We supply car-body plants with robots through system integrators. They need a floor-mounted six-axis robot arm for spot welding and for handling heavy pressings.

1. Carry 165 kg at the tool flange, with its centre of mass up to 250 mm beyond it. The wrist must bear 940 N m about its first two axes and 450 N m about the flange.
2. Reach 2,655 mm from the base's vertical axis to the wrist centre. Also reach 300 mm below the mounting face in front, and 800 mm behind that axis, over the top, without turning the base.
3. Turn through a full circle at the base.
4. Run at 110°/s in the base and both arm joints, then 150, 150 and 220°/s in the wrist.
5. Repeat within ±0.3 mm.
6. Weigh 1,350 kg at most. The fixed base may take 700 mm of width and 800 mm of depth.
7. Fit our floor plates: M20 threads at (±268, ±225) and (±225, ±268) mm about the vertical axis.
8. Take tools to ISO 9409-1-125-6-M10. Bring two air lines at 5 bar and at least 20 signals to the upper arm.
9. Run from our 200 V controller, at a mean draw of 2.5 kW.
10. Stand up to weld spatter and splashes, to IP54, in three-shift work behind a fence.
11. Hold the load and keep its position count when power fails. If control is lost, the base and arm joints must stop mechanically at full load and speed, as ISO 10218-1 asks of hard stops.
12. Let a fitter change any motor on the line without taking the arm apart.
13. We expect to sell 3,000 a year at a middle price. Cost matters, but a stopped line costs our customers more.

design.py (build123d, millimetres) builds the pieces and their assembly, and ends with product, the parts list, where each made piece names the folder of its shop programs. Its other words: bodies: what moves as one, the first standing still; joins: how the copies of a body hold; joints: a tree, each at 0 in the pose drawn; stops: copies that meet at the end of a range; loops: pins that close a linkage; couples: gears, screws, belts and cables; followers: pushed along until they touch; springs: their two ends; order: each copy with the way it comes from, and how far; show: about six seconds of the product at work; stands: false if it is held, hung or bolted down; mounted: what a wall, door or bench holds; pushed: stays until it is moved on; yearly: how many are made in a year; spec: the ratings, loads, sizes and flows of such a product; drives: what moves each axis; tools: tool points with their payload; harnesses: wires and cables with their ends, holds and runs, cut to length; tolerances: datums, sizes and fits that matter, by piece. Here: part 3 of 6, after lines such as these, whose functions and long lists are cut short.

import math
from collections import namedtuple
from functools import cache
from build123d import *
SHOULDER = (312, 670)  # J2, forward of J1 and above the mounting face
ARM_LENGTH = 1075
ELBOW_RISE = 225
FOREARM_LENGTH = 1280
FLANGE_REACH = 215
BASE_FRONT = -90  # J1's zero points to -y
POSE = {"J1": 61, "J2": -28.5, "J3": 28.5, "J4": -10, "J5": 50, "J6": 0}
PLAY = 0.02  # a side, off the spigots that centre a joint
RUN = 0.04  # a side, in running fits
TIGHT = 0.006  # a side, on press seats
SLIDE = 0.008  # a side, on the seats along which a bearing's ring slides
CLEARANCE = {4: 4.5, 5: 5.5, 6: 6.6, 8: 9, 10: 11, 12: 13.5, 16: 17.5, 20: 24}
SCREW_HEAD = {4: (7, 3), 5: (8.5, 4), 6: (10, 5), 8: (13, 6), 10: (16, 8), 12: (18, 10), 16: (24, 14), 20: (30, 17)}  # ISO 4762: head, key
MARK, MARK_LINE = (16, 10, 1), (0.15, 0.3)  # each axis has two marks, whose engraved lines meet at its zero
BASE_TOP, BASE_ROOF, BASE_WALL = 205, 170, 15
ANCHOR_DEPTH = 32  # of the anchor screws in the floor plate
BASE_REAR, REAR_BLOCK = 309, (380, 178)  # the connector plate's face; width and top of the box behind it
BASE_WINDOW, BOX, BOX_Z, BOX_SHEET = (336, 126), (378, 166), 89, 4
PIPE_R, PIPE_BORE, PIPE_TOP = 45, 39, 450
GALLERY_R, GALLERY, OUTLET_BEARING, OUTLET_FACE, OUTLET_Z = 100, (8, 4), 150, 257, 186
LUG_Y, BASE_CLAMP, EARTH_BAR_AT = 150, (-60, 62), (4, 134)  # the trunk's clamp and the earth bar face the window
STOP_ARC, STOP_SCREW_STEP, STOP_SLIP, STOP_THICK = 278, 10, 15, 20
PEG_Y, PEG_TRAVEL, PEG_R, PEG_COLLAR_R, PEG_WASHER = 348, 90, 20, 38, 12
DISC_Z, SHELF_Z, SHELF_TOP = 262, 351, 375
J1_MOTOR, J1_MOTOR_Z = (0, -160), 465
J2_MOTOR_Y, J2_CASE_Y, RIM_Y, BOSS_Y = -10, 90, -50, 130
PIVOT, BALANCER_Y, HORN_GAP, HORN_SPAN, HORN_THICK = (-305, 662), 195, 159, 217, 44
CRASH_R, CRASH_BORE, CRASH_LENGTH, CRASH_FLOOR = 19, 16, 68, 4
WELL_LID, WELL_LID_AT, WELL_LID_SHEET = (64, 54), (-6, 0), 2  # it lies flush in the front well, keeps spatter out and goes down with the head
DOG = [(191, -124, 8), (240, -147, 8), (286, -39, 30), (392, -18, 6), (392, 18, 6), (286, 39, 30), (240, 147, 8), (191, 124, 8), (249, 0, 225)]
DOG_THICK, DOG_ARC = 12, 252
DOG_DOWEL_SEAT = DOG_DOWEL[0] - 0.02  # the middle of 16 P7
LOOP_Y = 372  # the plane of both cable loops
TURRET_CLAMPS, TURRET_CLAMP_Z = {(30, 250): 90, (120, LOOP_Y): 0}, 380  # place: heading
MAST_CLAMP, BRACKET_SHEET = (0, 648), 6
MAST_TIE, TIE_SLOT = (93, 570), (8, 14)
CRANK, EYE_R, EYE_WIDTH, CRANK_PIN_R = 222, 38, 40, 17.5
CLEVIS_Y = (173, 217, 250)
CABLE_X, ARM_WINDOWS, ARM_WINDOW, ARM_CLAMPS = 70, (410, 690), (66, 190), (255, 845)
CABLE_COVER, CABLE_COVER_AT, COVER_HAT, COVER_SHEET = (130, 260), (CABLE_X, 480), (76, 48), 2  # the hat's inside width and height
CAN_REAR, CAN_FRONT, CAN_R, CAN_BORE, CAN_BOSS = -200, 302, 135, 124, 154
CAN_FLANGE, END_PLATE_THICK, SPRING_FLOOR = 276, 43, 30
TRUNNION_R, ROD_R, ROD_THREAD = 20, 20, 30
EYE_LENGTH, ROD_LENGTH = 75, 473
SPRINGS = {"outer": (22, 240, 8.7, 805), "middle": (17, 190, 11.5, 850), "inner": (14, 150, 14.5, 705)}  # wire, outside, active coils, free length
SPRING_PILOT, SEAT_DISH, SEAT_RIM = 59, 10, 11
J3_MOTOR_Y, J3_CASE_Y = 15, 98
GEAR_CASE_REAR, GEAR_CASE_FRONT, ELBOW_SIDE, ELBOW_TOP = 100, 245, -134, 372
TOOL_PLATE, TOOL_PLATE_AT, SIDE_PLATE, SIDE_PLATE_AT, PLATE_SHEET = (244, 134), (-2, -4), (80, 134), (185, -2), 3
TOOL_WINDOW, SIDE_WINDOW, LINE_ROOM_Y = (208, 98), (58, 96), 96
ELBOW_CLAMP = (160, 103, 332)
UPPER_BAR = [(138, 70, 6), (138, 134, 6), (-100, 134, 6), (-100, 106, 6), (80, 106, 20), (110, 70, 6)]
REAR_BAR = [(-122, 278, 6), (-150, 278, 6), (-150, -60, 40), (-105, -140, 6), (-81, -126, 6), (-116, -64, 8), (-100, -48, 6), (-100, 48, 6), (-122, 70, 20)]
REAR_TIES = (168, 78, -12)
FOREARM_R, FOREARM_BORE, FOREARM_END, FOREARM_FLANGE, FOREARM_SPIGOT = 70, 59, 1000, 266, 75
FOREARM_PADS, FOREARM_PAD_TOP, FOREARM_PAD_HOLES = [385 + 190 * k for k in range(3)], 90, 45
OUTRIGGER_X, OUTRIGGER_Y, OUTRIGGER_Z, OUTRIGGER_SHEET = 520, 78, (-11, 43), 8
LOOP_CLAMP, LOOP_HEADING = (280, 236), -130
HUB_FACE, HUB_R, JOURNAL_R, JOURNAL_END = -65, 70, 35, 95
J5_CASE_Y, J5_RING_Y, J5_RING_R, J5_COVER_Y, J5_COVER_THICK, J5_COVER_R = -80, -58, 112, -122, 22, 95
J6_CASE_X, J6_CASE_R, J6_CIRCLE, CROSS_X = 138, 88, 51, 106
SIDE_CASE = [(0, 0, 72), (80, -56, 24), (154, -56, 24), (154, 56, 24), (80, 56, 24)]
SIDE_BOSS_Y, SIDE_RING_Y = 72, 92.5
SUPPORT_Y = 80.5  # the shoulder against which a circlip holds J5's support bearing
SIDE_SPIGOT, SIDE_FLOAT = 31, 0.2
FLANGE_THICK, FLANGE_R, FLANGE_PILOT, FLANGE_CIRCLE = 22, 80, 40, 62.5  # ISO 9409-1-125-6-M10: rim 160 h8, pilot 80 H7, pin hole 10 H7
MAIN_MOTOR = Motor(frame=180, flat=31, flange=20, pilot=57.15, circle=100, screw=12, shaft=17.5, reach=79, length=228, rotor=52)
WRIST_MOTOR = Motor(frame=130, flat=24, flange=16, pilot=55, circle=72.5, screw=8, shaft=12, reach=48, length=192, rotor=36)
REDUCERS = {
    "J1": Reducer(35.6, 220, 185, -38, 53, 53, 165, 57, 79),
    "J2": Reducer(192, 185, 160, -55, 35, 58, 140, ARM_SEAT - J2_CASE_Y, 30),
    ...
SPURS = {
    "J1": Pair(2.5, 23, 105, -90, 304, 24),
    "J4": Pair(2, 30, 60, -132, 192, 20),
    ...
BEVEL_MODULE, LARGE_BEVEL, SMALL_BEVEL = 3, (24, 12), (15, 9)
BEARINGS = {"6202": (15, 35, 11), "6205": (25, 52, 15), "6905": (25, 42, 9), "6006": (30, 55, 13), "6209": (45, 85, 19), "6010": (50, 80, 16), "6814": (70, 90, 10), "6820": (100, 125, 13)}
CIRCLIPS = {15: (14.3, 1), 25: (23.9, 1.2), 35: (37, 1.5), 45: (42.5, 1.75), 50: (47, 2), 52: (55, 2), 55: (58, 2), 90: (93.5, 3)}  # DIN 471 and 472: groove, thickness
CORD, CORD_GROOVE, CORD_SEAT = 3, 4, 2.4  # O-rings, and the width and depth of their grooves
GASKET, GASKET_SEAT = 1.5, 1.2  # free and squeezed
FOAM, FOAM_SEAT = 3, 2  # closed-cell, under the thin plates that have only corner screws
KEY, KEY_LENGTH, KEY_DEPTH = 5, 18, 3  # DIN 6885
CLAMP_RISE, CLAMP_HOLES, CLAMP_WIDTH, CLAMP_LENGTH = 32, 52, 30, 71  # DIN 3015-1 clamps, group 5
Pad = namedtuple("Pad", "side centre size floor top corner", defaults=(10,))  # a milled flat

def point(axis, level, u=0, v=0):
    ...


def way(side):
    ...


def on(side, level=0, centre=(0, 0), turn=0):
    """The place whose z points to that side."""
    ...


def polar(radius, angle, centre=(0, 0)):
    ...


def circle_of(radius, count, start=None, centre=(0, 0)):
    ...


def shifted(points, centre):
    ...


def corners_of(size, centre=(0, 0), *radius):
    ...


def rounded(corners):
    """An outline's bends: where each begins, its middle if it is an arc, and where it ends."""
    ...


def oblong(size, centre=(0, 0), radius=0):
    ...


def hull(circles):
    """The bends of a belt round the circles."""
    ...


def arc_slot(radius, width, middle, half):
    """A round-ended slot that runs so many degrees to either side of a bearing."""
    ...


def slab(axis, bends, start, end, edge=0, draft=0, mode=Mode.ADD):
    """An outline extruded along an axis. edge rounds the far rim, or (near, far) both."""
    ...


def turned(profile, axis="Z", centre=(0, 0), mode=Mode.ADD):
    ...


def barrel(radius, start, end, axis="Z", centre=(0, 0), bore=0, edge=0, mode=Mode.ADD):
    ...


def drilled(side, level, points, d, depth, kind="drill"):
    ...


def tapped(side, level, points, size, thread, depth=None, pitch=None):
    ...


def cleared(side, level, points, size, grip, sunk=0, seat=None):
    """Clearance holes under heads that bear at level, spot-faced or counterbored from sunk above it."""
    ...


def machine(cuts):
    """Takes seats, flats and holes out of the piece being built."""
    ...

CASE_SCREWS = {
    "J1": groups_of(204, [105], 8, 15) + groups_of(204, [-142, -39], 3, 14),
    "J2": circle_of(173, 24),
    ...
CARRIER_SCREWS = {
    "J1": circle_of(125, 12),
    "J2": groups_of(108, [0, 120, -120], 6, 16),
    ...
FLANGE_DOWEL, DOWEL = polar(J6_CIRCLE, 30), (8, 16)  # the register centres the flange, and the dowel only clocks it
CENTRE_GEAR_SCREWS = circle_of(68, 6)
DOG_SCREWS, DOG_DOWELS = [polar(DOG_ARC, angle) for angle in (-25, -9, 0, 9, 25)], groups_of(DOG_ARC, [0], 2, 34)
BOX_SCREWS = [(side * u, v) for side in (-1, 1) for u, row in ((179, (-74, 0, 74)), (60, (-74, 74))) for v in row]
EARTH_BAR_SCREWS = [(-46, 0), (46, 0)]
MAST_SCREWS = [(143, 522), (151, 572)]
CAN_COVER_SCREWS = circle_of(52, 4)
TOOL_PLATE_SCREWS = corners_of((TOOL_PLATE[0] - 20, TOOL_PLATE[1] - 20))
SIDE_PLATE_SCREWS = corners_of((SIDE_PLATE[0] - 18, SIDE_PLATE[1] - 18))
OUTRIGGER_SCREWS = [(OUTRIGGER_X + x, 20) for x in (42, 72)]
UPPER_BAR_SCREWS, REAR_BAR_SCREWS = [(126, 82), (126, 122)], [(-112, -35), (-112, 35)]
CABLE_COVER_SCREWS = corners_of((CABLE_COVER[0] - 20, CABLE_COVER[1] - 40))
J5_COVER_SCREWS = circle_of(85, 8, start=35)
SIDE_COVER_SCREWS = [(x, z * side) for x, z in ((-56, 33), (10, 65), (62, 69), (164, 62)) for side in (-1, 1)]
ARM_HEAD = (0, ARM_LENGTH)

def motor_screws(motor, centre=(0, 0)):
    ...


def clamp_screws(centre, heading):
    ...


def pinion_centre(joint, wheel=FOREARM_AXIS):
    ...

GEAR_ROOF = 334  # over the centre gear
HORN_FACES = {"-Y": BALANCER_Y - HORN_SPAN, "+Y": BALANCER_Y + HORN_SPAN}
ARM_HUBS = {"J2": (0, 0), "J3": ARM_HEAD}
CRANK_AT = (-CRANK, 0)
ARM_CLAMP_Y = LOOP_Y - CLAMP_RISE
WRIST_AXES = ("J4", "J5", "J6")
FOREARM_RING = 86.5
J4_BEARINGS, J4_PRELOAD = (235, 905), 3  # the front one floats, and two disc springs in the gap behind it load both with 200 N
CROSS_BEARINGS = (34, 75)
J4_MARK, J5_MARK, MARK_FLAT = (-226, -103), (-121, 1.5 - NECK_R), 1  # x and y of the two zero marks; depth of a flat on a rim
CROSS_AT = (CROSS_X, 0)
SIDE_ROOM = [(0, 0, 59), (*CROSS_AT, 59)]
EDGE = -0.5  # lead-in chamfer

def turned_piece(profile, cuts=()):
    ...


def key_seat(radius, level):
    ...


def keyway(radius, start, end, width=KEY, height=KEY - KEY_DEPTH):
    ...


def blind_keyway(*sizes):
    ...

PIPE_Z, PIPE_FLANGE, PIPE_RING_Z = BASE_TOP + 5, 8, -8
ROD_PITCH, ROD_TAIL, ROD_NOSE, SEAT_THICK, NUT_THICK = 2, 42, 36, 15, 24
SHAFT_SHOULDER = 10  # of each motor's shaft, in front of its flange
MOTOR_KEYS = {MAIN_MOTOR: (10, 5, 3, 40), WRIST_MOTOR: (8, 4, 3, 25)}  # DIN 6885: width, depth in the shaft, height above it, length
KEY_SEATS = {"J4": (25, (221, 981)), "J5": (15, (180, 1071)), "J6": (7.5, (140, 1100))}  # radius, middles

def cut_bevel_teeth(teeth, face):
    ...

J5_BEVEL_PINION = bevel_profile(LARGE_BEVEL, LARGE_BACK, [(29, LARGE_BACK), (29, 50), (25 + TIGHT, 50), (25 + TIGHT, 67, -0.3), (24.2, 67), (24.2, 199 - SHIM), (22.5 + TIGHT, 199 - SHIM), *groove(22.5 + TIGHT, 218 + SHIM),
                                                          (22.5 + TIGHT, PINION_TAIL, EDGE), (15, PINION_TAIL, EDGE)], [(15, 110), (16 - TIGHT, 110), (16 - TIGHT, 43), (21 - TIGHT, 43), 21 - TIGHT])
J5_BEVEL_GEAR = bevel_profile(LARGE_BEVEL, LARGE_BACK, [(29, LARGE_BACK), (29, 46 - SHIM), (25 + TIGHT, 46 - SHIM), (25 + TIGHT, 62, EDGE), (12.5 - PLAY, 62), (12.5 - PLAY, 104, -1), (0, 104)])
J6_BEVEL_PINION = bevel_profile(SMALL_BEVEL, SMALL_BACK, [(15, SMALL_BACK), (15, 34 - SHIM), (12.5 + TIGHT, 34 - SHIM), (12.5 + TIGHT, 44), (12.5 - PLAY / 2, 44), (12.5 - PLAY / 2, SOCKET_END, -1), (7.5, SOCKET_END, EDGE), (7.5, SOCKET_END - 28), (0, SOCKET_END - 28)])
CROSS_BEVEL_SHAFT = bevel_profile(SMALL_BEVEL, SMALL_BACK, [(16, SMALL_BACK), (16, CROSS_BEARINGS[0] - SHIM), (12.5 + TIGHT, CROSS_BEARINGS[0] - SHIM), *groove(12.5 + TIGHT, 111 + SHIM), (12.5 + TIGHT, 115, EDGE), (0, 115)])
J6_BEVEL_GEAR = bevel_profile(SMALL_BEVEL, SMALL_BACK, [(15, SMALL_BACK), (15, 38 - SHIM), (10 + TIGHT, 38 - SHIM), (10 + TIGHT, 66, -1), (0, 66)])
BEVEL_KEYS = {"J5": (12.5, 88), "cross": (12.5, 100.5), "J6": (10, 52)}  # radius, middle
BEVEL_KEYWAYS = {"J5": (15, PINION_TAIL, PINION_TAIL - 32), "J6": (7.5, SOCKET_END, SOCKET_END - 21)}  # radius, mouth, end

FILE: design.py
def bevel(size, profile, key=None, socket=None):
    with BuildPart() as part:
        turned(profile)
        cut_bevel_teeth(*size)
        if key:
            machine([key_seat(*key)])
        if socket:
            blind_keyway(*socket)
    return part.part


def make_j5_bevel_pinion():
    return bevel(LARGE_BEVEL, J5_BEVEL_PINION, socket=BEVEL_KEYWAYS["J5"])


def make_j5_bevel_gear():
    return bevel(LARGE_BEVEL, J5_BEVEL_GEAR, key=BEVEL_KEYS["J5"])


def make_j6_bevel_pinion():
    return bevel(SMALL_BEVEL, J6_BEVEL_PINION, socket=BEVEL_KEYWAYS["J6"])


def make_cross_bevel_shaft():
    return bevel(SMALL_BEVEL, CROSS_BEVEL_SHAFT, key=BEVEL_KEYS["cross"])


def make_j6_bevel_gear():
    return bevel(SMALL_BEVEL, J6_BEVEL_GEAR, key=BEVEL_KEYS["J6"])


SPACER_LENGTH = CROSS_BEARINGS[1] - CROSS_BEARINGS[0] - BEARINGS["6205"][2]
BEARING_SPACER = [(12.6, 0, EDGE), (16, 0, EDGE), (16, SPACER_LENGTH, EDGE), (12.6, SPACER_LENGTH, EDGE)]


def make_bearing_spacer():
    return turned_piece(BEARING_SPACER)


# ================================================================ Sheet pieces; holes are (place, diameter)
def screw_holes(points, size):
    return [(p, CLEARANCE[size]) for p in points]


def pierce(axis, holes, start, end):
    machine([hole for at, d in holes for hole in drilled("+" + axis, end, [at], d, end - start)])


def plate(bends, holes, thickness, windows=(), cuts=()):
    with BuildPart() as part:
        slab("Z", bends, 0, thickness)
        for window in windows:
            slab("Z", window, 0, thickness, mode=Mode.SUBTRACT)
        pierce("Z", holes, 0, thickness)
        machine(cuts)
    return part.part


TOOL_SOCKET, USER_SOCKET, AIR_OUTLETS, TOOL_GROMMET = (-68, 26), (14, -26), [(14, 28), (56, 28)], (80, -18)
GROMMET_SEAT, GROMMET_SQUEEZE = 38, 0.8
# The connector plate's z points away from the base, and its y down. The sockets stand clear of each other's levers.
POWER_SOCKET, SIGNAL_SOCKET, USER_INLET, AIR_INLETS, PLATE_EARTHS = (14, 36), (14, -36), (140, 30), [(140, -8), (140, -38)], [(-78, 0), (100, -6)]
SOCKET_PITCH = {POWER_SOCKET: 130, SIGNAL_SOCKET: 103}  # of the screws of heavy-duty bulkhead housings, sizes 24 B and 16 B
PANEL_SCREWS = [p for centre, pitch in SOCKET_PITCH.items() for p in corners_of((pitch, 32), centre)]
BATTERY_AT, BATTERY_CASE = (-126, 0), 74
BATTERY_SCREWS = [(BATTERY_AT[0], side * 47) for side in (-1, 1)]
MAST = [(54, 506, 6), (164, 506, 6), (164, 612, 6), (44, 612, 6), (44, 668, 6), (-42, 668, 6), (-42, 624, 6)]
MAST_CUTS = tapped("+Z", BRACKET_SHEET, clamp_screws(MAST_CLAMP, 90), 6, BRACKET_SHEET + 2)
EARTH_CUTS = tapped("+Z", BOX_SHEET, PLATE_EARTHS, 6, BOX_SHEET + 2)
STOP_PLATE = [(*polar(STOP_ARC, 52), 40), (150, 385, 25), (-150, 385, 25), (*polar(STOP_ARC, 128), 40), (0, 0, -232)]
DOG_CUTS = drilled("+Z", DOG_THICK, DOG_DOWELS, DOG_DOWEL_SEAT, DOG_THICK + 6, "ream")
PLATES = {  # outline, holes, thickness, windows
    "Connector plate": (oblong(BOX, radius=6), [*screw_holes(BOX_SCREWS, 6), (USER_INLET, 25.5), *[(p, 16.5) for p in AIR_INLETS], *screw_holes(PANEL_SCREWS, 4), *screw_holes(BATTERY_SCREWS, 5)], BOX_SHEET,
                        [oblong((BATTERY_CASE + 1, BATTERY_CASE + 1), BATTERY_AT, 6), *[oblong((pitch - 17, 35), centre, 3) for centre, pitch in SOCKET_PITCH.items()]]),
    "J1 stop plate": (hull(STOP_PLATE), [], STOP_THICK, [oblong((2 * (PEG_TRAVEL + PEG_R), 2 * PEG_R + 1), (0, PEG_Y), PEG_R), arc_slot(STOP_ARC, CLEARANCE[16], 90, 2 * STOP_SCREW_STEP + STOP_SLIP)]),
    "Peg washer": (oblong((2 * PEG_COLLAR_R, 2 * PEG_COLLAR_R), radius=PEG_COLLAR_R), screw_holes([(0, 0)], 16), PEG_WASHER),
    "Cable mast": (rounded(MAST), [*screw_holes(MAST_SCREWS, 8), ((73, 596), 8), ((114, 540), 8)], BRACKET_SHEET, [oblong(TIE_SLOT, p, 3) for p in shifted([(-11, 0), (11, 0)], MAST_TIE)]),
    "J1 dog": (rounded(DOG), screw_holes(DOG_SCREWS, 12), DOG_THICK),
    "Balancer cover": (oblong((128, 128), radius=64), screw_holes(CAN_COVER_SCREWS, 6), PLATE_SHEET),
    "Tool plate": (oblong(TOOL_PLATE, radius=6), [*screw_holes(TOOL_PLATE_SCREWS, 5), (TOOL_SOCKET, 25.5), (USER_SOCKET, 25.5), *[(p, 16.5) for p in AIR_OUTLETS], (TOOL_GROMMET, GROMMET_SEAT)], PLATE_SHEET),
    "Side plate": (oblong(SIDE_PLATE, radius=6), screw_holes(SIDE_PLATE_SCREWS, 5), PLATE_SHEET),
    "Wrist gear cover": (hull(SIDE_CASE), screw_holes(SIDE_COVER_SCREWS, 5), PLATE_SHEET),
    "Gear cover gasket": (hull(SIDE_CASE), screw_holes(SIDE_COVER_SCREWS, 5), GASKET, [hull(SIDE_ROOM)]),
    "Connector gasket": (oblong(BOX, radius=6), screw_holes(BOX_SCREWS, 6), GASKET, [oblong(BASE_WINDOW, radius=20)]),
    "Tool plate gasket": (oblong(TOOL_PLATE, radius=6), screw_holes(TOOL_PLATE_SCREWS, 5), FOAM, [oblong(TOOL_WINDOW, radius=14)]),
    "Side plate gasket": (oblong(SIDE_PLATE, radius=6), screw_holes(SIDE_PLATE_SCREWS, 5), FOAM, [oblong(SIDE_WINDOW, radius=14)]),
    "Upper tie bar": (rounded(UPPER_BAR), screw_holes(UPPER_BAR_SCREWS, 6), BRACKET_SHEET),
    "Rear tie bar": (rounded(REAR_BAR), screw_holes(REAR_BAR_SCREWS, 6), BRACKET_SHEET, [oblong(TIE_SLOT, (-132, REAR_TIES[-1]), 3)]),
    "J2 well lid": (oblong(WELL_LID, WELL_LID_AT, 4), [((0, 0), 2 * CRASH_R + 0.5)], WELL_LID_SHEET),
}


def make_j1_dog():
    return plate(*PLATES["J1 dog"], cuts=DOG_CUTS)


def make_balancer_cover():
    return plate(*PLATES["Balancer cover"])


def make_tool_plate():
    return plate(*PLATES["Tool plate"])


def make_side_plate():
    return plate(*PLATES["Side plate"])


def make_wrist_gear_cover():
    return plate(*PLATES["Wrist gear cover"])


def make_gear_cover_gasket():
    return plate(*PLATES["Gear cover gasket"])


def make_connector_gasket():
    return plate(*PLATES["Connector gasket"])


def make_tool_plate_gasket():
    return plate(*PLATES["Tool plate gasket"])


def make_side_plate_gasket():
    return plate(*PLATES["Side plate gasket"])


def make_upper_tie_bar():
    return plate(*PLATES["Upper tie bar"])


def make_rear_tie_bar():
    return plate(*PLATES["Rear tie bar"])


def make_connector_plate():
    return plate(*PLATES["Connector plate"], EARTH_CUTS)


def make_j1_stop_plate():
    return plate(*PLATES["J1 stop plate"])


def make_peg_washer():
    return plate(*PLATES["Peg washer"])


def make_j2_well_lid():
    return plate(*PLATES["J2 well lid"])


def make_cable_mast():
    return plate(*PLATES["Cable mast"], cuts=MAST_CUTS)


@cache
def make_zero_mark():
    with BuildPart() as part:
        slab("Z", oblong(MARK[:2], radius=1), 0, MARK[2])
        slab("Z", oblong((MARK_LINE[0], MARK[1])), MARK[2] - MARK_LINE[1], MARK[2], mode=Mode.SUBTRACT)
    return part.part


def folded(points, thickness):
    """The section of a strip bent at right angles, inner radius 1.5 x thickness; the metal lies left of the line through the points."""
    points = [Vector(p) for p in points]
    lefts = [Vector(0, 0, 1).cross(b - a).normalized() for a, b in zip(points, points[1:])]
    near, far = [], []
    for p, before, after in zip(points, lefts[:1] + lefts, lefts + lefts[-1:]):
        turn = round(before.cross(after).Z)
        q = p + (before + after if turn else before) * thickness
        near.append((p.X, p.Y, abs(turn) * thickness * (2 + turn / 2)))
        far.append((q.X, q.Y, abs(turn) * thickness * (2 - turn / 2)))
    return rounded(near + far[::-1])


OUTRIGGER = [(LOOP_CLAMP[0] - 42, LOOP_Y + CLAMP_RISE + OUTRIGGER_SHEET), (OUTRIGGER_X + OUTRIGGER_SHEET, LOOP_Y + CLAMP_RISE + OUTRIGGER_SHEET),
             (OUTRIGGER_X + OUTRIGGER_SHEET, OUTRIGGER_Y + OUTRIGGER_SHEET), (OUTRIGGER_X + 88, OUTRIGGER_Y + OUTRIGGER_SHEET)]
OUTRIGGER_CUTS = tapped("-Y", LOOP_Y + CLAMP_RISE, clamp_screws((LOOP_CLAMP[0], LOOP_CLAMP[1] - ELBOW_RISE), LOOP_HEADING), 6, OUTRIGGER_SHEET + 2)


def make_cable_outrigger():
    with BuildPart() as part:
        slab("Z", folded(OUTRIGGER[::-1], OUTRIGGER_SHEET), *OUTRIGGER_Z)
        pierce("Y", screw_holes(OUTRIGGER_SCREWS, 8), OUTRIGGER_Y, OUTRIGGER_Y + OUTRIGGER_SHEET)
        machine(OUTRIGGER_CUTS)
    return part.part


COVER_SECTION = [(side * x, y) for side in (-1, 1) for x, y in ((COVER_HAT[0] / 2, COVER_HAT[1]), (COVER_HAT[0] / 2, 0), (CABLE_COVER[0] / 2, 0))[::side]]


def make_cable_cover():
    with BuildPart() as part:
        slab("Z", folded(COVER_SECTION, COVER_SHEET), -CABLE_COVER[1] / 2, CABLE_COVER[1] / 2)
        pierce("Y", screw_holes(CABLE_COVER_SCREWS, 6), 0, COVER_SHEET)
    return part.part


def sleeve(bore, outside, length):
    with BuildPart() as part:
        barrel(outside, 0, length, bore=bore)
    return part.part


BASE = Pos(0, 0, ANCHOR_DEPTH)
TURRET = BASE * Rot(0, 0, BASE_FRONT + POSE["J1"])
ARM = TURRET * Pos(point("Y", 0, *SHOULDER)) * Rot(0, POSE["J2"], 0)
ELBOW = ARM * Pos(0, 0, ARM_LENGTH) * Rot(0, POSE["J3"], 0)
FOREARM = ELBOW * Pos(0, 0, ELBOW_RISE)
WRIST = FOREARM * Pos(FOREARM_LENGTH, 0, 0) * Rot(POSE["J4"], 0, 0)
HAND = WRIST * Rot(0, POSE["J5"], 0)
TOOL = HAND * Rot(POSE["J6"], 0, 0)
CRANK_POINT = polar(CRANK, 180 - POSE["J2"], SHOULDER)
ROD_OUT = math.dist(PIVOT, CRANK_POINT)
BALANCER = TURRET * Pos(point("Y", BALANCER_Y, *PIVOT)) * Rot(0, math.degrees(math.atan2(CRANK_POINT[0] - PIVOT[0], CRANK_POINT[1] - PIVOT[1])), 0)
SEAT_Z = ROD_OUT - EYE_LENGTH - ROD_LENGTH
SPRING_Z = SEAT_Z - SEAT_DISH
SPRING_LENGTH = CAN_FRONT + SPRING_FLOOR - SPRING_Z


def spring(which):
    wire, outside, _, _ = SPRINGS[which]
    return sleeve(outside / 2 - wire, outside / 2, SPRING_LENGTH)


def make_outer_spring():
    return spring("outer")


def make_middle_spring():
    return spring("middle")


def make_inner_spring():
    return spring("inner")


# ================================================================ Servo motors: flange on z = 0, shaft to +z, sockets to +y on the main motor and to -z on the wrist motor
MOTOR_RING = 61.5
CAP_LENGTH, ENCODER_LENGTH = 27, 24
MAIN_POWER, MAIN_SIGNAL = (0, 116, -196), (0, 52, -267)  # sockets' mouths
WRIST_POWER, WRIST_SIGNAL = (0, 49, -212), (0, 0, -250)
BRAKE_LENGTH = 34
M40, M23, M17 = 20, 11.5, 8.5  # the sockets' threads


def ball_cages(motor):
    """Bore, outside, start and end of the front and the rear bearing's balls."""
    return {"front": (motor.shaft + 4, motor.shaft + 12, -19, -7), "rear": (10, 15, 1 - motor.length, 5 - motor.length)}


def octagon(motor, grown=0):
    long, short = motor.frame / 2 + grown, motor.flat + grown * math.tan(math.radians(22.5))
    quarter = [(long, -short), (long, short)]
    return rounded([(*polar(math.hypot(*p), math.degrees(math.atan2(p[1], p[0])) + turn), 4) for turn in (0, 90, 180, 270) for p in quarter])


def ring_groove(radius, level, into):
    barrel(radius + CORD_GROOVE / 2, level, level + into * CORD_SEAT, bore=radius - CORD_GROOVE / 2, mode=Mode.SUBTRACT)


@cache
def make_motor_stator(motor):
    with BuildPart() as part:
        slab("Z", oblong((motor.frame, motor.frame), radius=12), 0, -motor.flange)
        slab("Z", octagon(motor, -2), -motor.flange, -motor.length)
        slab("Z", octagon(motor, -0.5), -motor.flange, -motor.flange - 24)
        slab("Z", octagon(motor), 58 - motor.length, -motor.length, (1, 1))
        barrel(motor.pilot - PLAY, 0, 5, edge=EDGE)
        if motor is MAIN_MOTOR:
            slab("Y", oblong((52, 52), (0, MAIN_POWER[2]), 6), 80, 102, 3)
            barrel(M40, 100, MAIN_POWER[1], "Y", (0, MAIN_POWER[2]))
        else:
            barrel(M23, 2 - motor.length, WRIST_POWER[2], "Z", WRIST_POWER[:2])
        turned([(0, 5), (motor.shaft + 4, 5), (motor.shaft + 4, -24), (motor.rotor + 1, -24), (motor.rotor + 1, 6 - motor.length), (10, 6 - motor.length), (10, -motor.length), (0, -motor.length)], mode=Mode.SUBTRACT)
        for _, outside, start, end in ball_cages(motor).values():
            barrel(outside, start, end, mode=Mode.SUBTRACT)
        ring_groove(MOTOR_RING, 0, -1)
        machine(cleared("-Z", -motor.flange, motor_screws(motor), motor.screw, motor.flange))
    return part.part


@cache
def make_motor_rotor(motor):
    width, depth, height, length = MOTOR_KEYS[motor]
    shaft, journal, back = motor.shaft - PLAY / 2, motor.shaft + 4 - RUN, BRAKE_LENGTH + 6 + RUN - motor.length
    with BuildPart() as part:
        turned([(0, motor.reach), (shaft, motor.reach, -1), (shaft, SHAFT_SHOULDER), (journal, SHAFT_SHOULDER), (journal, -24 - RUN), (motor.rotor, -24 - RUN), (motor.rotor, back),
                (10 - RUN, back), (10 - RUN, -motor.length - 12), (0, -motor.length - 12)])
        slab("X", oblong((width - 2 * RUN, length), (0, SHAFT_SHOULDER + 8 + length / 2), width / 2 - RUN), motor.shaft - depth, motor.shaft + height - 0.1)
        machine(tapped("+Z", motor.reach, [(0, 0)], 8, 22))
    return part.part


@cache
def make_motor_bearing(motor, which):
    bore, outside, start, end = ball_cages(motor)[which]
    with BuildPart() as part:
        barrel(outside - PLAY, start + PLAY, end - PLAY, bore=bore - PLAY)
    return part.part


@cache
def make_motor_brake(motor):
    with BuildPart() as part:
        barrel(motor.rotor + 1, 6 - motor.length, BRAKE_LENGTH + 6 - motor.length, bore=10.2)
    return part.part


@cache
def make_encoder():
    with BuildPart() as part:
        turned([(10.2, 0), (28, 0), (28, -22, -1), (0, -22), (0, -13), (10.2, -13)])
    return part.part


@cache
def make_main_encoder_cap():
    back = -MAIN_MOTOR.length
    with BuildPart() as part:
        slab("Z", octagon(MAIN_MOTOR, 1), back, back - CAP_LENGTH, 2, 3)
        slab("Z", oblong((84, 84), radius=26), back - CAP_LENGTH, back - CAP_LENGTH - ENCODER_LENGTH, 6, 4)
        barrel(M17, 36, MAIN_SIGNAL[1], "Y", (0, MAIN_SIGNAL[2]))
        for at in circle_of(58, 4):
            barrel(4, back - CAP_LENGTH, back - CAP_LENGTH - 4, "Z", at)
        barrel(34, back, back - CAP_LENGTH - 18, mode=Mode.SUBTRACT)
        barrel(76, back, back - CAP_LENGTH + 4, mode=Mode.SUBTRACT)
    return part.part


@cache
def make_wrist_encoder_cap():
    back = -WRIST_MOTOR.length
    with BuildPart() as part:
        turned([(30, back), (56, back), (52, back - 14, 4), (32, WRIST_SIGNAL[2] + 9, 4), (M17, WRIST_SIGNAL[2] + 9), (M17, WRIST_SIGNAL[2]), (0, WRIST_SIGNAL[2]), (0, back - 40), (30, back - 40)])
        barrel(16, back, WRIST_SIGNAL[2], "Z", WRIST_POWER[:2], mode=Mode.SUBTRACT)
    return part.part


# ================================================================ Cycloidal reducers: case, carrier and input, each with its own bearings
CASE_SCREW = {"J1": 16, "J2": 12, "J3": 12, "J4": 8, "J5": 8, "J6": 8}
CASE_GRIP = {"J2": 35, "J3": 30, "J4": 36, "J5": 33, "J6": 41}
CARRIER_SCREW = {"J2": (16, 28), "J3": (16, 28), "J4": (12, 22), "J6": (8, 19)}  # size, depth of thread
# Where the screws' holes lead to the outside, from J2 to J4, the carrier's O-ring lies inside their circle.
CARRIER_RING = {"J1": 152, "J2": MOTOR_RING, "J3": MOTOR_RING, "J4": 52, "J5": 65.5}
GREASE_WAYS, GREASE_WAY = circle_of(40, 3), 10  # through the J2 and J3 carriers, to the outlets in the lower arm's hubs
J1_CARRIER_GRIP = 78
RACE = 6
# The carrier's hollow, from the rear to the front.
CARRIER_BORES = {
    "J1": [(79, -38), (79, -10), (62.5 + SLIDE, -10), (62.5 + SLIDE, 5), (57, 5), (57, 36), (80, 36), (80, 57)],
    "J2": [(30, -55), (30, 30), (0, 30), (0, REDUCERS["J2"].face)],
    "J3": [(30, -48), (30, 30), (0, 30), (0, REDUCERS["J3"].face)],
    "J4": [(33, -12), (33, 42), (22, 42), (22, 50), (35, 50), (35, REDUCERS["J4"].face)],
    "J5": [(40 - PLAY, J5_CASE_Y - HUB_FACE), (40 - PLAY, J5_CASE_Y - HUB_FACE - 2.9, EDGE), (34, J5_CASE_Y - HUB_FACE - 2.9), (34, -12), (20, -12), (20, 42)],
    "J6": [(28, -3), (28, 6), (20, 6), (20, 44), (0, 44), (0, REDUCERS["J6"].face)],
}
INPUTS = {
    "J1": [(47, -46), (55 - PLAY, -46, EDGE), (55 - PLAY, -42), (79 - RUN, -42), (79 - RUN, -12), (54, -12), (54, -8), (50 + TIGHT, -8), (50 + TIGHT, 5), (47, 5)],
    "J2": [(17.5, -72), (30 - RUN, -72), (30 - RUN, 30 - RUN), (0, 30 - RUN), (0, -18), (17.5, -18)],
    "J3": [(17.5, -60), (30 - RUN, -60), (30 - RUN, 30 - RUN), (0, 30 - RUN), (0, -1), (17.5, -1)],
    "J4": [(25, -33), (33 - RUN, -33), (33 - RUN, 42 - RUN), (20, 42 - RUN), (20, -3), (25, -3)],
    "J5": [(12.5, -12), (20 - RUN, -12), (20 - RUN, 40), (0, 40), (0, 27), (12.5, 27)],
    "J6": [(10, 6), (20 - RUN, 6), (20 - RUN, 44 - RUN), (0, 44 - RUN), (0, 36), (10, 36)],
}
CASE_RING = {"J1": (190.5, 0, 1), "J5": (77.5, REDUCERS["J5"].flange, -1), "J6": (70.5, 0, 1)}  # radius, level, way into the metal
SPIGOT_RING = {"J2": -12, "J3": -12, "J4": -6}  # level; J5's spigot stands outside its grease room
SUN_HOLES = tapped("-Z", -42, CENTRE_GEAR_SCREWS, 8, 18)
INPUT_RACE = {"J2": 8, "J3": 8, "J4": 16, "J5": 20, "J6": 20}


def case_holes(joint):
    size = REDUCERS[joint]
    if joint == "J1":
        return tapped("-Z", 0, [(x, -y) for x, y in CASE_SCREWS[joint]], 16, 28)
    holes = cleared("+Z", CASE_GRIP[joint], CASE_SCREWS[joint], CASE_SCREW[joint], CASE_GRIP[joint], sunk=size.flange - CASE_GRIP[joint])
    return holes + tapped("+Z", size.flange, J5_COVER_SCREWS, 6, 13) * (joint == "J5")


def carrier_holes(joint):
    size = REDUCERS[joint]
    if joint == "J1":
        return cleared("-Z", size.face - J1_CARRIER_GRIP, CARRIER_SCREWS[joint], 16, J1_CARRIER_GRIP, sunk=17) + drilled("+Z", size.face, circle_of(GALLERY_R, 3, -OUTLET_BEARING + 60), 14, size.face - size.rear)
    if joint == "J5":
        return cleared("+Z", size.face, CARRIER_SCREWS[joint], 12, size.face + HUB_FACE - J5_CASE_Y)
    ways = drilled("+Z", size.face, GREASE_WAYS, GREASE_WAY, size.face - size.rear) * (joint in ARM_HUBS)
    return ways + tapped("+Z", size.face, CARRIER_SCREWS[joint], *CARRIER_SCREW[joint]) + drilled("+Z", size.face, [FLANGE_DOWEL], DOWEL[0] - PLAY, DOWEL[1] / 2) * (joint == "J6")


def make_reducer_case(joint):
    size = REDUCERS[joint]
    nose = [(size.spigot, size.flange), (size.spigot, size.nose, -1)] if size.nose > size.flange else []
    with BuildPart() as part:
        turned([(size.carrier + RUN, size.rear), (size.spigot - PLAY, size.rear, -1), (size.spigot - PLAY, 0), (size.outside, 0, -1), (size.outside, size.flange, -1), *nose, (size.carrier + RUN, size.nose)])
        barrel(size.carrier + RACE, 8, 20, mode=Mode.SUBTRACT)
        if joint in CASE_RING:
            ring_groove(*CASE_RING[joint])
        if joint in SPIGOT_RING:
            barrel(size.spigot, SPIGOT_RING[joint] - CORD_GROOVE / 2, SPIGOT_RING[joint] + CORD_GROOVE / 2, bore=size.spigot - CORD_SEAT, mode=Mode.SUBTRACT)
        if joint in ("J4", "J6"):
            machine([Pad("-X", (0, size.flange), (40, 32), MARK_FLAT - size.outside, -size.outside - 1, 0)])
        machine(case_holes(joint))
    return part.part

def make_reducer_carrier(joint):
    size, bore = REDUCERS[joint], CARRIER_BORES[joint]
    with BuildPart() as part:
        turned([*bore, (size.carrier - PLAY, size.face, EDGE), (size.carrier - PLAY, bore[0][1], EDGE)])
        barrel(size.carrier + RACE - RUN, 8 + RUN, 20 - RUN, bore=size.carrier - 1)
        if joint in INPUT_RACE:
            barrel(size.sun + 3, INPUT_RACE[joint], INPUT_RACE[joint] + 8, mode=Mode.SUBTRACT)
        if joint in CARRIER_RING:
            ring_groove(CARRIER_RING[joint], *((bore[0][1], 1) if joint == "J5" else (size.face, -1)))
        machine(carrier_holes(joint))
    return part.part


def make_reducer_input(joint):
    profile, sun = INPUTS[joint], REDUCERS[joint].sun
    with BuildPart() as part:
        turned(profile)
        if joint == "J1":
            machine(SUN_HOLES)
        else:
            barrel(sun + 3 - RUN, INPUT_RACE[joint] + RUN, INPUT_RACE[joint] + 8 - RUN, bore=sun - 1)
            keyway(profile[0][0], profile[0][1], profile[-1][1], *(MOTOR_KEYS[MAIN_MOTOR][::2] if joint in ARM_HUBS else ()))
    return part.part


# ================================================================ Standard parts
def hexagon(flats):
    return rounded(circle_of(flats / math.sqrt(3), 6))


@cache
def make_screw(size, length):
    head, key = SCREW_HEAD[size]
    with BuildPart() as part:
        turned([(0, -length), (size / 2, -length, EDGE), (size / 2, 0), (head / 2, 0), (head / 2, size, -size / 10), (0, size)])
        slab("Z", hexagon(key), size, 0.45 * size, mode=Mode.SUBTRACT)
    return part.part


def make_rod_nut():
    with BuildPart() as part:
        slab("Z", hexagon(46), 0, NUT_THICK)
        barrel(ROD_THREAD / 2, 0, NUT_THICK, mode=Mode.SUBTRACT)
    return part.part


def ball_track(land, width):
    return [(land - depth, width / 2 + side * width / 5, side) for depth, side in ((0, -1), (1.2, -1), (1.2, 1), (0, 1))]


@cache
def make_inner_ring(number):
    bore, outside, width = BEARINGS[number]
    land = bore / 2 + 0.16 * (outside - bore)
    return turned_piece([(bore / 2, 0), (land, 0), *[(r, z + side * PLAY) for r, z, side in ball_track(land, width)], (land, width), (bore / 2, width)])


@cache
def make_outer_ring(number):
    bore, outside, width = BEARINGS[number]
    shield, race = bore / 2 + 0.16 * (outside - bore) + RUN, outside / 2 - 0.16 * (outside - bore)
    return turned_piece([(shield, 0.3), (race, 0.3), (race, 0), (outside / 2, 0, EDGE), (outside / 2, width, EDGE), (race, width), (race, width - 0.3), (shield, width - 0.3),
                         *[corner[:2] for corner in reversed(ball_track(shield, width))]])


def make_needle_cup():
    return turned_piece([(13, 0), (16, 0, 0.8), (16, 20, 0.8), (13, 20), (13, 19), (15, 19), (15, 1), (13, 1)])


@cache
def make_circlip(size):
    root, thick = CIRCLIPS[size]
    with BuildPart() as part:
        barrel(root / 2 + (0.12 * size if root < size else 0), 0, thick, bore=root / 2 - (0 if root < size else 4.5))
        slab("Z", oblong((size, 3), (-size / 2, 0)), 0, thick, mode=Mode.SUBTRACT)
    return part.part


@cache
def make_key():
    with BuildPart() as part:
        slab("X", oblong((KEY, KEY_LENGTH), radius=KEY / 2), -KEY_DEPTH, KEY - KEY_DEPTH)
    return part.part


@cache
def make_o_ring(radius):
    with BuildPart() as part:
        Torus(radius, CORD / 2)
    return part.part


def make_needle_seal(shaft, seat, width=4):
    """A sealing ring of type G, by its radii: a rubber-covered steel angle, with one lip that bears on the pin."""
    return turned_piece([(shaft + 1, 0), (seat, 0, -0.3), (seat, width, -0.3), (seat - 1, width), (seat - 1, 1.2), (shaft + 1.6, 1.2), (shaft + 0.5, width - 0.5), (shaft - 0.3, width - 1)])


def make_lip_seal(bore, outside, width):
    return turned_piece([(bore / 2 + 2, 0), (outside / 2, 0, EDGE), (outside / 2, width, EDGE), (outside / 2 - 2, width), (outside / 2 - 2, 2.5), (bore / 2 + 3.5, 2.5), (bore / 2 + 2.5, width - 1), (bore / 2, width - 1), (bore / 2, width - 3)])


@cache
def make_grease_plug(size=10, length=7):
    with BuildPart() as part:
        barrel(size / 2, -length, 0)
        slab("Z", hexagon(size / 2), 0, -4, mode=Mode.SUBTRACT)
    return part.part


def make_drain_plug():
    with BuildPart() as part:
        turned([(0, -7), (5, -7, EDGE), (5, 0), (7, 0), (7, 3), (0, 3)])
        slab("Z", hexagon(10), 3, 9)
    return part.part


@cache
def make_grease_nipple(size):
    with BuildPart() as part:
        turned([(0, -5.5), (size / 2, -5.5), (size / 2, 3), (2.4, 5), (2.4, 7), (3.2, 8), (2, 10.5), (0, 10.5)])
        slab("Z", hexagon(size + 1), 0, 3.5)
    return part.part


@cache
def make_buffer(radius, height):
    return turned_piece([(0, 0), (radius, 0), (radius, height, height / 2), (0, height)])


@cache
def make_dowel(d, length):
    return turned_piece([(0, 0), (d / 2, 0, -0.8), (d / 2, length, -0.8), (0, length)])


@cache
def make_washer(bore, outside, thickness):
    return sleeve(bore / 2, outside / 2, thickness)


@cache
def make_preload_spring():
    """It is 2.3 high when free, and stands on its rim."""
    return turned_piece([(27.75, J4_PRELOAD / 2 - 0.8), (39.75, -0.1), (39.75, 0.7), (27.75, J4_PRELOAD / 2)])


CLAMP_HEIGHT = 2 * CLAMP_RISE - 6


@cache
def make_clamp_half(bore, cap):
    """The clamp stands on z = 0, and the bundle runs along x."""
    with BuildPart() as part:
        slab("Z", oblong((CLAMP_WIDTH, CLAMP_LENGTH), radius=6), *((CLAMP_RISE, CLAMP_HEIGHT, 2) if cap else (0, CLAMP_RISE)))
        barrel(bore / 2, -CLAMP_WIDTH, CLAMP_WIDTH, "X", (0, CLAMP_RISE), mode=Mode.SUBTRACT)
        pierce("Z", screw_holes(clamp_screws((0, 0), 0), 6), 0, CLAMP_HEIGHT)
    return part.part


EARTH_BAR, EARTH_PITCH, RING_TERMINAL = (106, 12, 12), 9, 1
EARTH_WAYS = [EARTH_PITCH * (k - 3.5) for k in range(8)]


def make_earth_bar():
    length, width, height = EARTH_BAR
    with BuildPart() as part:
        add(plate(oblong((length, width)), screw_holes(EARTH_BAR_SCREWS, 6), height))
        for x in EARTH_WAYS:
            barrel(3.5, height, height + 4, "Z", (x, 0), edge=1)
        pierce("Y", [((x, height / 2), 5.5) for x in EARTH_WAYS], 2 - width / 2, width / 2)
    return part.part


HOSE_CLAMP_FOOT, HOSE_CLAMP_TOP, HOSE_CLAMP_SCREWS = 22, 60, [(0, side * FOREARM_PAD_HOLES / 2) for side in (-1, 1)]


@cache
def make_hose_clamp_foot():
    return plate(oblong((28, 66), radius=13), screw_holes(HOSE_CLAMP_SCREWS, 10), HOSE_CLAMP_FOOT)


@cache
def make_hose_clamp():
    with BuildPart() as part:
        slab("Z", oblong((28, 68), radius=13), HOSE_CLAMP_FOOT, HOSE_CLAMP_TOP, 2)
        barrel(9, -20, 20, "X", (0, (HOSE_CLAMP_FOOT + HOSE_CLAMP_TOP) / 2), mode=Mode.SUBTRACT)
        machine(cleared("+Z", HOSE_CLAMP_TOP - 12, HOSE_CLAMP_SCREWS, 10, 30, sunk=12))
    return part.part


PLUGS = {"Main power plug": (M40, 28, 50), "Main encoder plug": (M17, 34, 0), "Wrist power plug": (M23, 56, 34), "Wrist encoder plug": (M17, 22, 28)}  # thread, length, reach of its elbow
PLUG_NUT = 8


@cache
def make_plug(kind):
    """It stands on its socket's mouth; an angled one leads the cable to +y."""
    radius, length, elbow = PLUGS[kind]
    with BuildPart() as part:
        turned([(0, 0), (radius, 0), (radius, -PLUG_NUT), (radius + 2.5, -PLUG_NUT, EDGE), (radius + 2.5, 6, EDGE), (radius, 6), (radius, length + radius * bool(elbow), radius / 3), (0, length + radius * bool(elbow))])
        if elbow:
            turned([(0, 0), (0.6 * radius, 0), (0.6 * radius, elbow - 14), (0.8 * radius, elbow - 14), (0.8 * radius, elbow, -1), (0, elbow)], "Y", (0, length))
    return part.part


SOCKET_BACK = 14


@cache
def make_bulkhead(hole, length, passage=0):
    """A socket or air coupling in a panel whose outer face is z = 0."""
    with BuildPart() as part:
        turned([(passage / 2, -SOCKET_BACK), (hole / 2, -SOCKET_BACK), (hole / 2, 0), (hole / 2 + 2, 4), (hole / 2 + 2, length, -1), (hole / 2 - 3, length), (hole / 2 - 3, 8), (passage / 2, 8)])
        add(plate(hexagon(hole + 6), [((0, 0), hole - 1)], 5))
    return part.part


@cache
def make_lock_nut(hole):
    return plate(hexagon(hole + 6), [((0, 0), hole)], 4)


@cache
def make_multipole_socket(pitch):
    with BuildPart() as part:
        slab("Z", oblong((pitch + 10, 43), radius=5), 0, 4)
        slab("Z", oblong((pitch - 11, 43), radius=5), 4, 28, 1)
        slab("Z", oblong((pitch - 18, 34), radius=3), 0, -SOCKET_BACK)
        for side in (-1, 1):  # the cheeks of the two locking levers
            slab("Y", hull([(side * (pitch / 2 - 34), 14, 7), (side * (pitch / 2 - 16), 19, 8)]), -28.5, 28.5)
        slab("Z", oblong((pitch - 23, 32), radius=3), 28, 16, mode=Mode.SUBTRACT)
        pierce("Z", screw_holes(corners_of((pitch, 32)), 4), 0, 4)
    return part.part


def make_socket_hood():
    with BuildPart() as part:
        slab("Z", oblong((74, 42), radius=8), 6, 52, 6)
        barrel(14.5, 6, 24, mode=Mode.SUBTRACT)
    return part.part


SIGNAL_CABLE, AIR_HOSE, GROMMET_GRIP = 5.5, 8, 0.2
GROMMET_LINES = {"air out 2": AIR_HOSE, "air out 1": AIR_HOSE, **dict.fromkeys(["tool 1", "user out 1", "user out 2", "tool 2"], SIGNAL_CABLE)}
GROMMET_HOLES = dict(zip(GROMMET_LINES, circle_of(11, 6, start=60)))


def make_grommet():
    """Its neck is pressed into the plate's hole, and each line has a hole of its own, which closes on it."""
    neck = GROMMET_SEAT / 2 + GROMMET_SQUEEZE
    profile = [(0, -PLATE_SHEET - 3), (22, -PLATE_SHEET - 3, 1), (22, -PLATE_SHEET), (neck, -PLATE_SHEET), (neck, 0), (22, 0), (22, 3, 1), (0, 3)]
    return turned_piece(profile, [hole for line, d in GROMMET_LINES.items() for hole in drilled("+Z", 3, [GROMMET_HOLES[line]], d - GROMMET_GRIP, PLATE_SHEET + 6)])


CELL, CELLS_AT, LID_SCREWS = (16.8, 61), corners_of((35, 35)), [(side * 30, 0) for side in (-1, 1)]  # IEC R20
BATTERY_HOLES = [*tapped("+Z", -BOX_SHEET, shifted(BATTERY_SCREWS, (-BATTERY_AT[0], 0)), 5, 12), *tapped("+Z", 6, LID_SCREWS, 4, 12)]


def make_battery_case():
    with BuildPart() as part:
        slab("Z", oblong((BATTERY_CASE, BATTERY_CASE), radius=6), -CELL[1] + 2, 6)
        slab("Z", oblong((40, 108), radius=6), -BOX_SHEET, -BOX_SHEET - 12)
        machine([*drilled("+Z", 6, CELLS_AT, 2 * CELL[0] + 0.9, CELL[1]), *BATTERY_HOLES])
    return part.part


def make_battery_lid():
    with BuildPart() as part:
        slab("Z", oblong((BATTERY_CASE, BATTERY_CASE), radius=6), 6, 12, 2)
        pierce("Z", screw_holes(LID_SCREWS, 4), 6, 12)
    return part.part


@cache
def make_cell():
    return turned_piece([(0, 0), (CELL[0], 0), (CELL[0], CELL[1] - 1.5), (4.5, CELL[1] - 1.5), (4.5, CELL[1]), (0, CELL[1])])


# ================================================================ Places
def at(place, *xyz):
    return [round(v, 4) for v in (place * Pos(*xyz) if xyz else place).position]


def toward(place, side="+Z"):
    return [round(v, 7) for v in (place * Pos(way(side))).position - place.position]


def meshed(place, teeth, mate, mate_teeth):
    """The place turned about its z until its teeth fall into the mate's gaps."""
    contact = (place.position + mate.position) / 2 + Vector(toward(place)) + Vector(toward(mate))
    own, other = ((p.inverse() * Pos(contact)).position for p in (place, mate))
    return place * Rot(0, 0, math.degrees(math.atan2(own.Y, own.X)) - (180 - math.degrees(math.atan2(other.Y, other.X)) * mate_teeth) / teeth)


def spread(place, side, level, points):
    return [place * on(side, level, p) for p in points]


def up(place, level):
    return place * Pos(0, 0, level)


MOTOR_TURNS = {"J4": -90, "J5": -90, "J6": 180}
MOTOR = {
    "J1": TURRET * on("-Z", J1_MOTOR_Z, J1_MOTOR, 90),
    "J2": TURRET * on("+Y", J2_MOTOR_Y, SHOULDER),
    "J3": ELBOW * on("+Y", J3_MOTOR_Y),
    **{joint: ELBOW * on("+X", GEAR_CASE_REAR, pinion_centre(joint), turn) for joint, turn in MOTOR_TURNS.items()},
}
MAIN_AXES = ("J1", "J2", "J3")
SIGN, SIGN_SIDES = (40, 60, 0.5), {"J2": "-Y", "J3": "-X", "J4": "-Y", "J5": "-Y", "J6": "-X"}  # the sides that a fitter sees; J1's motor holds no weight


def sign_place(joint):
    """The flat between a motor's thicker ends, where the sign lies below them."""
    motor = MAIN_MOTOR if joint in MAIN_AXES else WRIST_MOTOR
    return MOTOR[joint] * on(SIGN_SIDES[joint], 2 - motor.frame / 2, (0, (58 - 24 - motor.flange - motor.length) / 2))

CASE = {"J1": TURRET * on("-Z", DISC_Z), "J2": TURRET * on("+Y", J2_CASE_Y, SHOULDER), "J3": ELBOW * on("+Y", J3_CASE_Y),
        "J4": FOREARM * on("+X", FOREARM_END), "J5": HAND * on("-Y", J5_CASE_Y), "J6": HAND * on("+X", J6_CASE_X)}
CARRIER = {"J1": BASE * on("-Z", DISC_Z), "J2": ARM * on("+Y", J2_CASE_Y), "J3": ARM * on("+Y", J3_CASE_Y, ARM_HEAD),
           "J4": WRIST * on("+X", FOREARM_END - FOREARM_LENGTH), "J5": WRIST * on("-Y", J5_CASE_Y), "J6": TOOL * on("+X", J6_CASE_X)}
CENTRE_GEAR_AT = TURRET * on("+Z", SPURS["J1"].level, turn=SPURS["J1"].bearing)
SHAFT = {joint: FOREARM * on("+X", turn=SPURS[joint].bearing) for joint in WRIST_AXES}
ROTOR = {**MOTOR, **{joint: meshed(MOTOR[joint], SPURS[joint].pinion, mate, SPURS[joint].wheel) for joint, mate in {"J1": CENTRE_GEAR_AT, **SHAFT}.items()}}
BEVEL_PINION = {joint: up(SHAFT[joint], FOREARM_LENGTH) * Rot(180, 0, 0) for joint in ("J5", "J6")}
J5_BEVEL_AT = meshed(WRIST * on("-Y"), LARGE_BEVEL[0], BEVEL_PINION["J5"], LARGE_BEVEL[0])
FIRST_CROSS = meshed(WRIST * on("+Y"), SMALL_BEVEL[0], BEVEL_PINION["J6"], SMALL_BEVEL[0])
SECOND_CROSS = meshed(HAND * on("+Y", 0, CROSS_AT), SPURS["cross"].wheel, FIRST_CROSS, SPURS["cross"].pinion)
CROSS = [FIRST_CROSS, SECOND_CROSS]
J6_BEVEL_AT = meshed(HAND * on("+X", CROSS_X), SMALL_BEVEL[0], SECOND_CROSS, SMALL_BEVEL[0])
INPUT = {"J1": CENTRE_GEAR_AT * on("-Z", DISC_Z - SPURS["J1"].level), "J2": CASE["J2"], "J3": CASE["J3"], "J4": up(SHAFT["J4"], FOREARM_END),
         "J5": up(J5_BEVEL_AT, -J5_CASE_Y), "J6": up(J6_BEVEL_AT, J6_CASE_X - CROSS_X)}
TRUNNIONS = [TURRET * on(side, HORN_FACES[face], PIVOT) for side, face in (("+Y", "-Y"), ("-Y", "+Y"))]
END_PLATE_AT = up(BALANCER, CAN_FRONT)
EYE_AT = BALANCER * on("+Y", 0, (0, ROD_OUT), -90)
CRANK_PIN_AT = ARM * on("-Y", CLEVIS_Y[2], CRANK_AT)
BOX_AT = BASE * on("+Y", BASE_REAR, (0, BOX_Z))
PANEL = up(BOX_AT, GASKET_SEAT + BOX_SHEET)
EARTH_BAR_ON = BASE * on("+Y", LUG_Y, EARTH_BAR_AT)
EARTH_POINTS = [*spread(EARTH_BAR_ON, "+Z", EARTH_BAR[2], EARTH_BAR_SCREWS), *spread(PANEL, "-Z", -BOX_SHEET, PLATE_EARTHS)]
PEG_AT = BASE * Pos(0, PEG_Y, BASE_TOP + STOP_THICK)
CAN_BOSSES = [up(BALANCER * on(side), CAN_BOSS) for side in HORN_FACES]
BATTERY = PANEL * Pos(*BATTERY_AT)
TOOL_PANEL = ELBOW * on("+X", GEAR_CASE_FRONT + FOAM_SEAT + PLATE_SHEET, TOOL_PLATE_AT)
SIDE_PANEL = ELBOW * on("-Y", ELBOW_SIDE - FOAM_SEAT, SIDE_PLATE_AT)
COVER_AT = HAND * on("-Y", J5_COVER_Y)
FLANGE_AT = TOOL * on("+X", FLANGE_REACH - FLANGE_THICK)
POWER_PLUG = {**{j: MOTOR[j] * Pos(MAIN_POWER) * on("+Y", turn=180) for j in MAIN_AXES},
              **{j: MOTOR[j] * Pos(WRIST_POWER) * on("-Z", turn=MOTOR_TURNS[j] - 90 - aim) for j, aim in zip(WRIST_AXES, (70, 20, 55))}}
SIGNAL_PLUG = {**{j: MOTOR[j] * Pos(MAIN_SIGNAL) * on("+Y") for j in MAIN_AXES},
               **{j: MOTOR[j] * Pos(WRIST_SIGNAL) * on("-Z", turn=MOTOR_TURNS[j] - 90 - aim) for j, aim in zip(WRIST_AXES, (45, 45, 60))}}

# Cable clamps by copy: body, place.
CLAMPS = {
    "Trunk clamp-1": ("base", BASE * on("+Y", LUG_Y, BASE_CLAMP, 180)),
    "Trunk clamp-2": ("turret", TURRET * on("+Y", RIM_Y, MAST_CLAMP, -90)),
    **{f"Loop clamp-{k + 1}": ("turret", TURRET * on("+Z", TURRET_CLAMP_Z, *clamp)) for k, clamp in enumerate(TURRET_CLAMPS.items())},
    "Loop clamp-3": ("lower arm", ARM * on("+Y", ARM_CLAMP_Y, (CABLE_X, ARM_CLAMPS[0]), -90)),
    "Loop clamp-4": ("lower arm", ARM * on("+Y", ARM_CLAMP_Y, (CABLE_X, ARM_CLAMPS[1]), -90)),
    "Loop clamp-5": ("elbow", ELBOW * on("-Y", LOOP_Y + CLAMP_RISE, LOOP_CLAMP, LOOP_HEADING + 180)),
    "Motor cable clamp-1": ("elbow", ELBOW * Pos(ELBOW_CLAMP) * Rot(0, 0, 180)),
}
ON_BRACKETS = ["Trunk clamp-2", "Loop clamp-5"]
CLAMP_SCREWS = {"Clamp screw": (70, [clamp for clamp in CLAMPS if clamp not in ON_BRACKETS]), "Bracket clamp screw": (65, ON_BRACKETS)}  # length, clamps
CLAMP_BORES = {"Trunk clamp": 35, "Loop clamp": 30, "Motor cable clamp": 22}

# Ball bearings by name: number, place, and the body and the copy that hold the inner and the outer ring.
Bearing = namedtuple("Bearing", "number place inner shaft outer housing")
BALL_BEARINGS = {
    "Centre gear lower bearing": Bearing("6820", up(INPUT["J1"], -8), "centre gear", "J1 reducer input-1", "base", "J1 reducer carrier-1"),
    "Centre gear upper bearing": Bearing("6820", up(TURRET, GEAR_ROOF), "centre gear", "Centre gear-1", "turret", "Turret-1"),
    "J4 tube rear bearing": Bearing("6010", up(SHAFT["J4"], J4_BEARINGS[0]), "J4 shaft", "J4 drive tube-1", "elbow", "Forearm-1"),
    "J4 tube front bearing": Bearing("6010", up(SHAFT["J4"], J4_BEARINGS[1]), "J4 shaft", "J4 drive tube-1", "elbow", "Forearm-1"),
    "J5 tube bearing": Bearing("6006", up(SHAFT["J5"], SPURS["J4"].level), "J5 shaft", "J5 drive tube-1", "J4 shaft", "J4 wheel-1"),
    "J6 shaft bearing": Bearing("6202", up(SHAFT["J6"], SPURS["J5"].level), "J6 shaft", "J6 drive shaft-1", "J5 shaft", "J5 wheel-1"),
    "J5 pinion front bearing": Bearing("6010", up(BEVEL_PINION["J5"], 50), "J5 shaft", "J5 bevel pinion-1", "wrist", "Wrist body-1"),
    "J5 pinion rear bearing": Bearing("6209", up(BEVEL_PINION["J5"], 199), "J5 shaft", "J5 bevel pinion-1", "wrist", "Wrist body-1"),
    "J6 pinion front bearing": Bearing("6905", up(BEVEL_PINION["J6"], 34), "J6 shaft", "J6 bevel pinion-1", "J5 shaft", "J5 bevel pinion-1"),
    "J5 gear bearing": Bearing("6010", up(J5_BEVEL_AT, 46), "J5 input", "J5 bevel gear-1", "wrist", "Wrist body-1"),
    "First cross head bearing": Bearing("6205", up(FIRST_CROSS, CROSS_BEARINGS[0]), "first cross shaft", "Cross bevel shaft-1", "wrist", "Wrist body-1"),
    "First cross tail bearing": Bearing("6205", up(FIRST_CROSS, CROSS_BEARINGS[1]), "first cross shaft", "Cross bevel shaft-1", "wrist", "Wrist body-1"),
    "Second cross head bearing": Bearing("6205", up(SECOND_CROSS, CROSS_BEARINGS[0]), "second cross shaft", "Cross bevel shaft-2", "tilting housing", "Tilting housing-1"),
    "Second cross tail bearing": Bearing("6205", up(SECOND_CROSS, CROSS_BEARINGS[1]), "second cross shaft", "Cross bevel shaft-2", "tilting housing", "Tilting housing-1"),
    "J5 support bearing": Bearing("6814", HAND * on("+Y", SUPPORT_Y), "wrist", "Wrist body-1", "tilting housing", "Wrist gear case-1"),
}
SEALED = ("J4 tube rear bearing", "J4 tube front bearing", "J5 tube bearing", "J6 shaft bearing")  # they part the gear case's grease from the wrist's
# These go into their housings on their shafts, so their outer rings slide. The others' rings are pressed by a mandrel that bears on them.
SLIDING = ["Centre gear lower bearing", "Centre gear upper bearing", "J4 tube front bearing", "J5 pinion front bearing", *(name for name in BALL_BEARINGS if " cross " in name)]
FLOATING = ["J5 support bearing inner ring-1"]  # the reducer alone places J5 endwise

# Parallel keys in turn: body, shaft's place, radius, middle.
KEYS = [*[(f"{joint} shaft", SHAFT[joint], KEY_SEATS[joint][0], level) for joint in WRIST_AXES for level in KEY_SEATS[joint][1]],
        ("J5 input", J5_BEVEL_AT, *BEVEL_KEYS["J5"]), ("first cross shaft", FIRST_CROSS, *BEVEL_KEYS["cross"]),
        ("second cross shaft", SECOND_CROSS, *BEVEL_KEYS["cross"]), ("J6 input", J6_BEVEL_AT, *BEVEL_KEYS["J6"])]

# O-rings by name: radius, body, place.
SQUEEZED = CORD_SEAT / 2
O_RINGS = {
    **{f"{j} carrier O-ring": (CARRIER_RING[j], body, up(CARRIER[j], REDUCERS[j].face - SQUEEZED)) for j, body in (("J1", "base"), ("J2", "lower arm"), ("J3", "lower arm"), ("J4", "wrist"))},
    "J5 carrier O-ring": (CARRIER_RING["J5"], "wrist", WRIST * on("-Y", HUB_FACE - SQUEEZED)),
    "J1 case O-ring": (CASE_RING["J1"][0], "turret", up(CASE["J1"], SQUEEZED)),
    "Wrist cover O-ring": (CASE_RING["J5"][0], "tilting housing", up(COVER_AT, -SQUEEZED)),
    "Cable pipe O-ring": (PIPE_R - 1, "base", up(BASE, PIPE_Z + PIPE_RING_Z)),
    "Forearm O-ring": (FOREARM_RING, "elbow", FOREARM * on("+X", GEAR_CASE_FRONT - SQUEEZED)),
    "Gear case O-ring": (SIDE_SPIGOT + 1, "tilting housing", HAND * on("+Y", SIDE_RING_Y, CROSS_AT)),
    "J6 case O-ring": (CASE_RING["J6"][0], "tilting housing", up(CASE["J6"], SQUEEZED)),
    **{f"{j} case O-ring": (REDUCERS[j].spigot - 1, "turret" if j == "J2" else "elbow", up(CASE[j], level)) for j, level in SPIGOT_RING.items()},
}


def port(link, side, level, centre, _):
    return link * on(side, level, centre)


# Small parts by name: the body and the place of each copy.
CROSS_BODIES = ("first cross shaft", "second cross shaft")
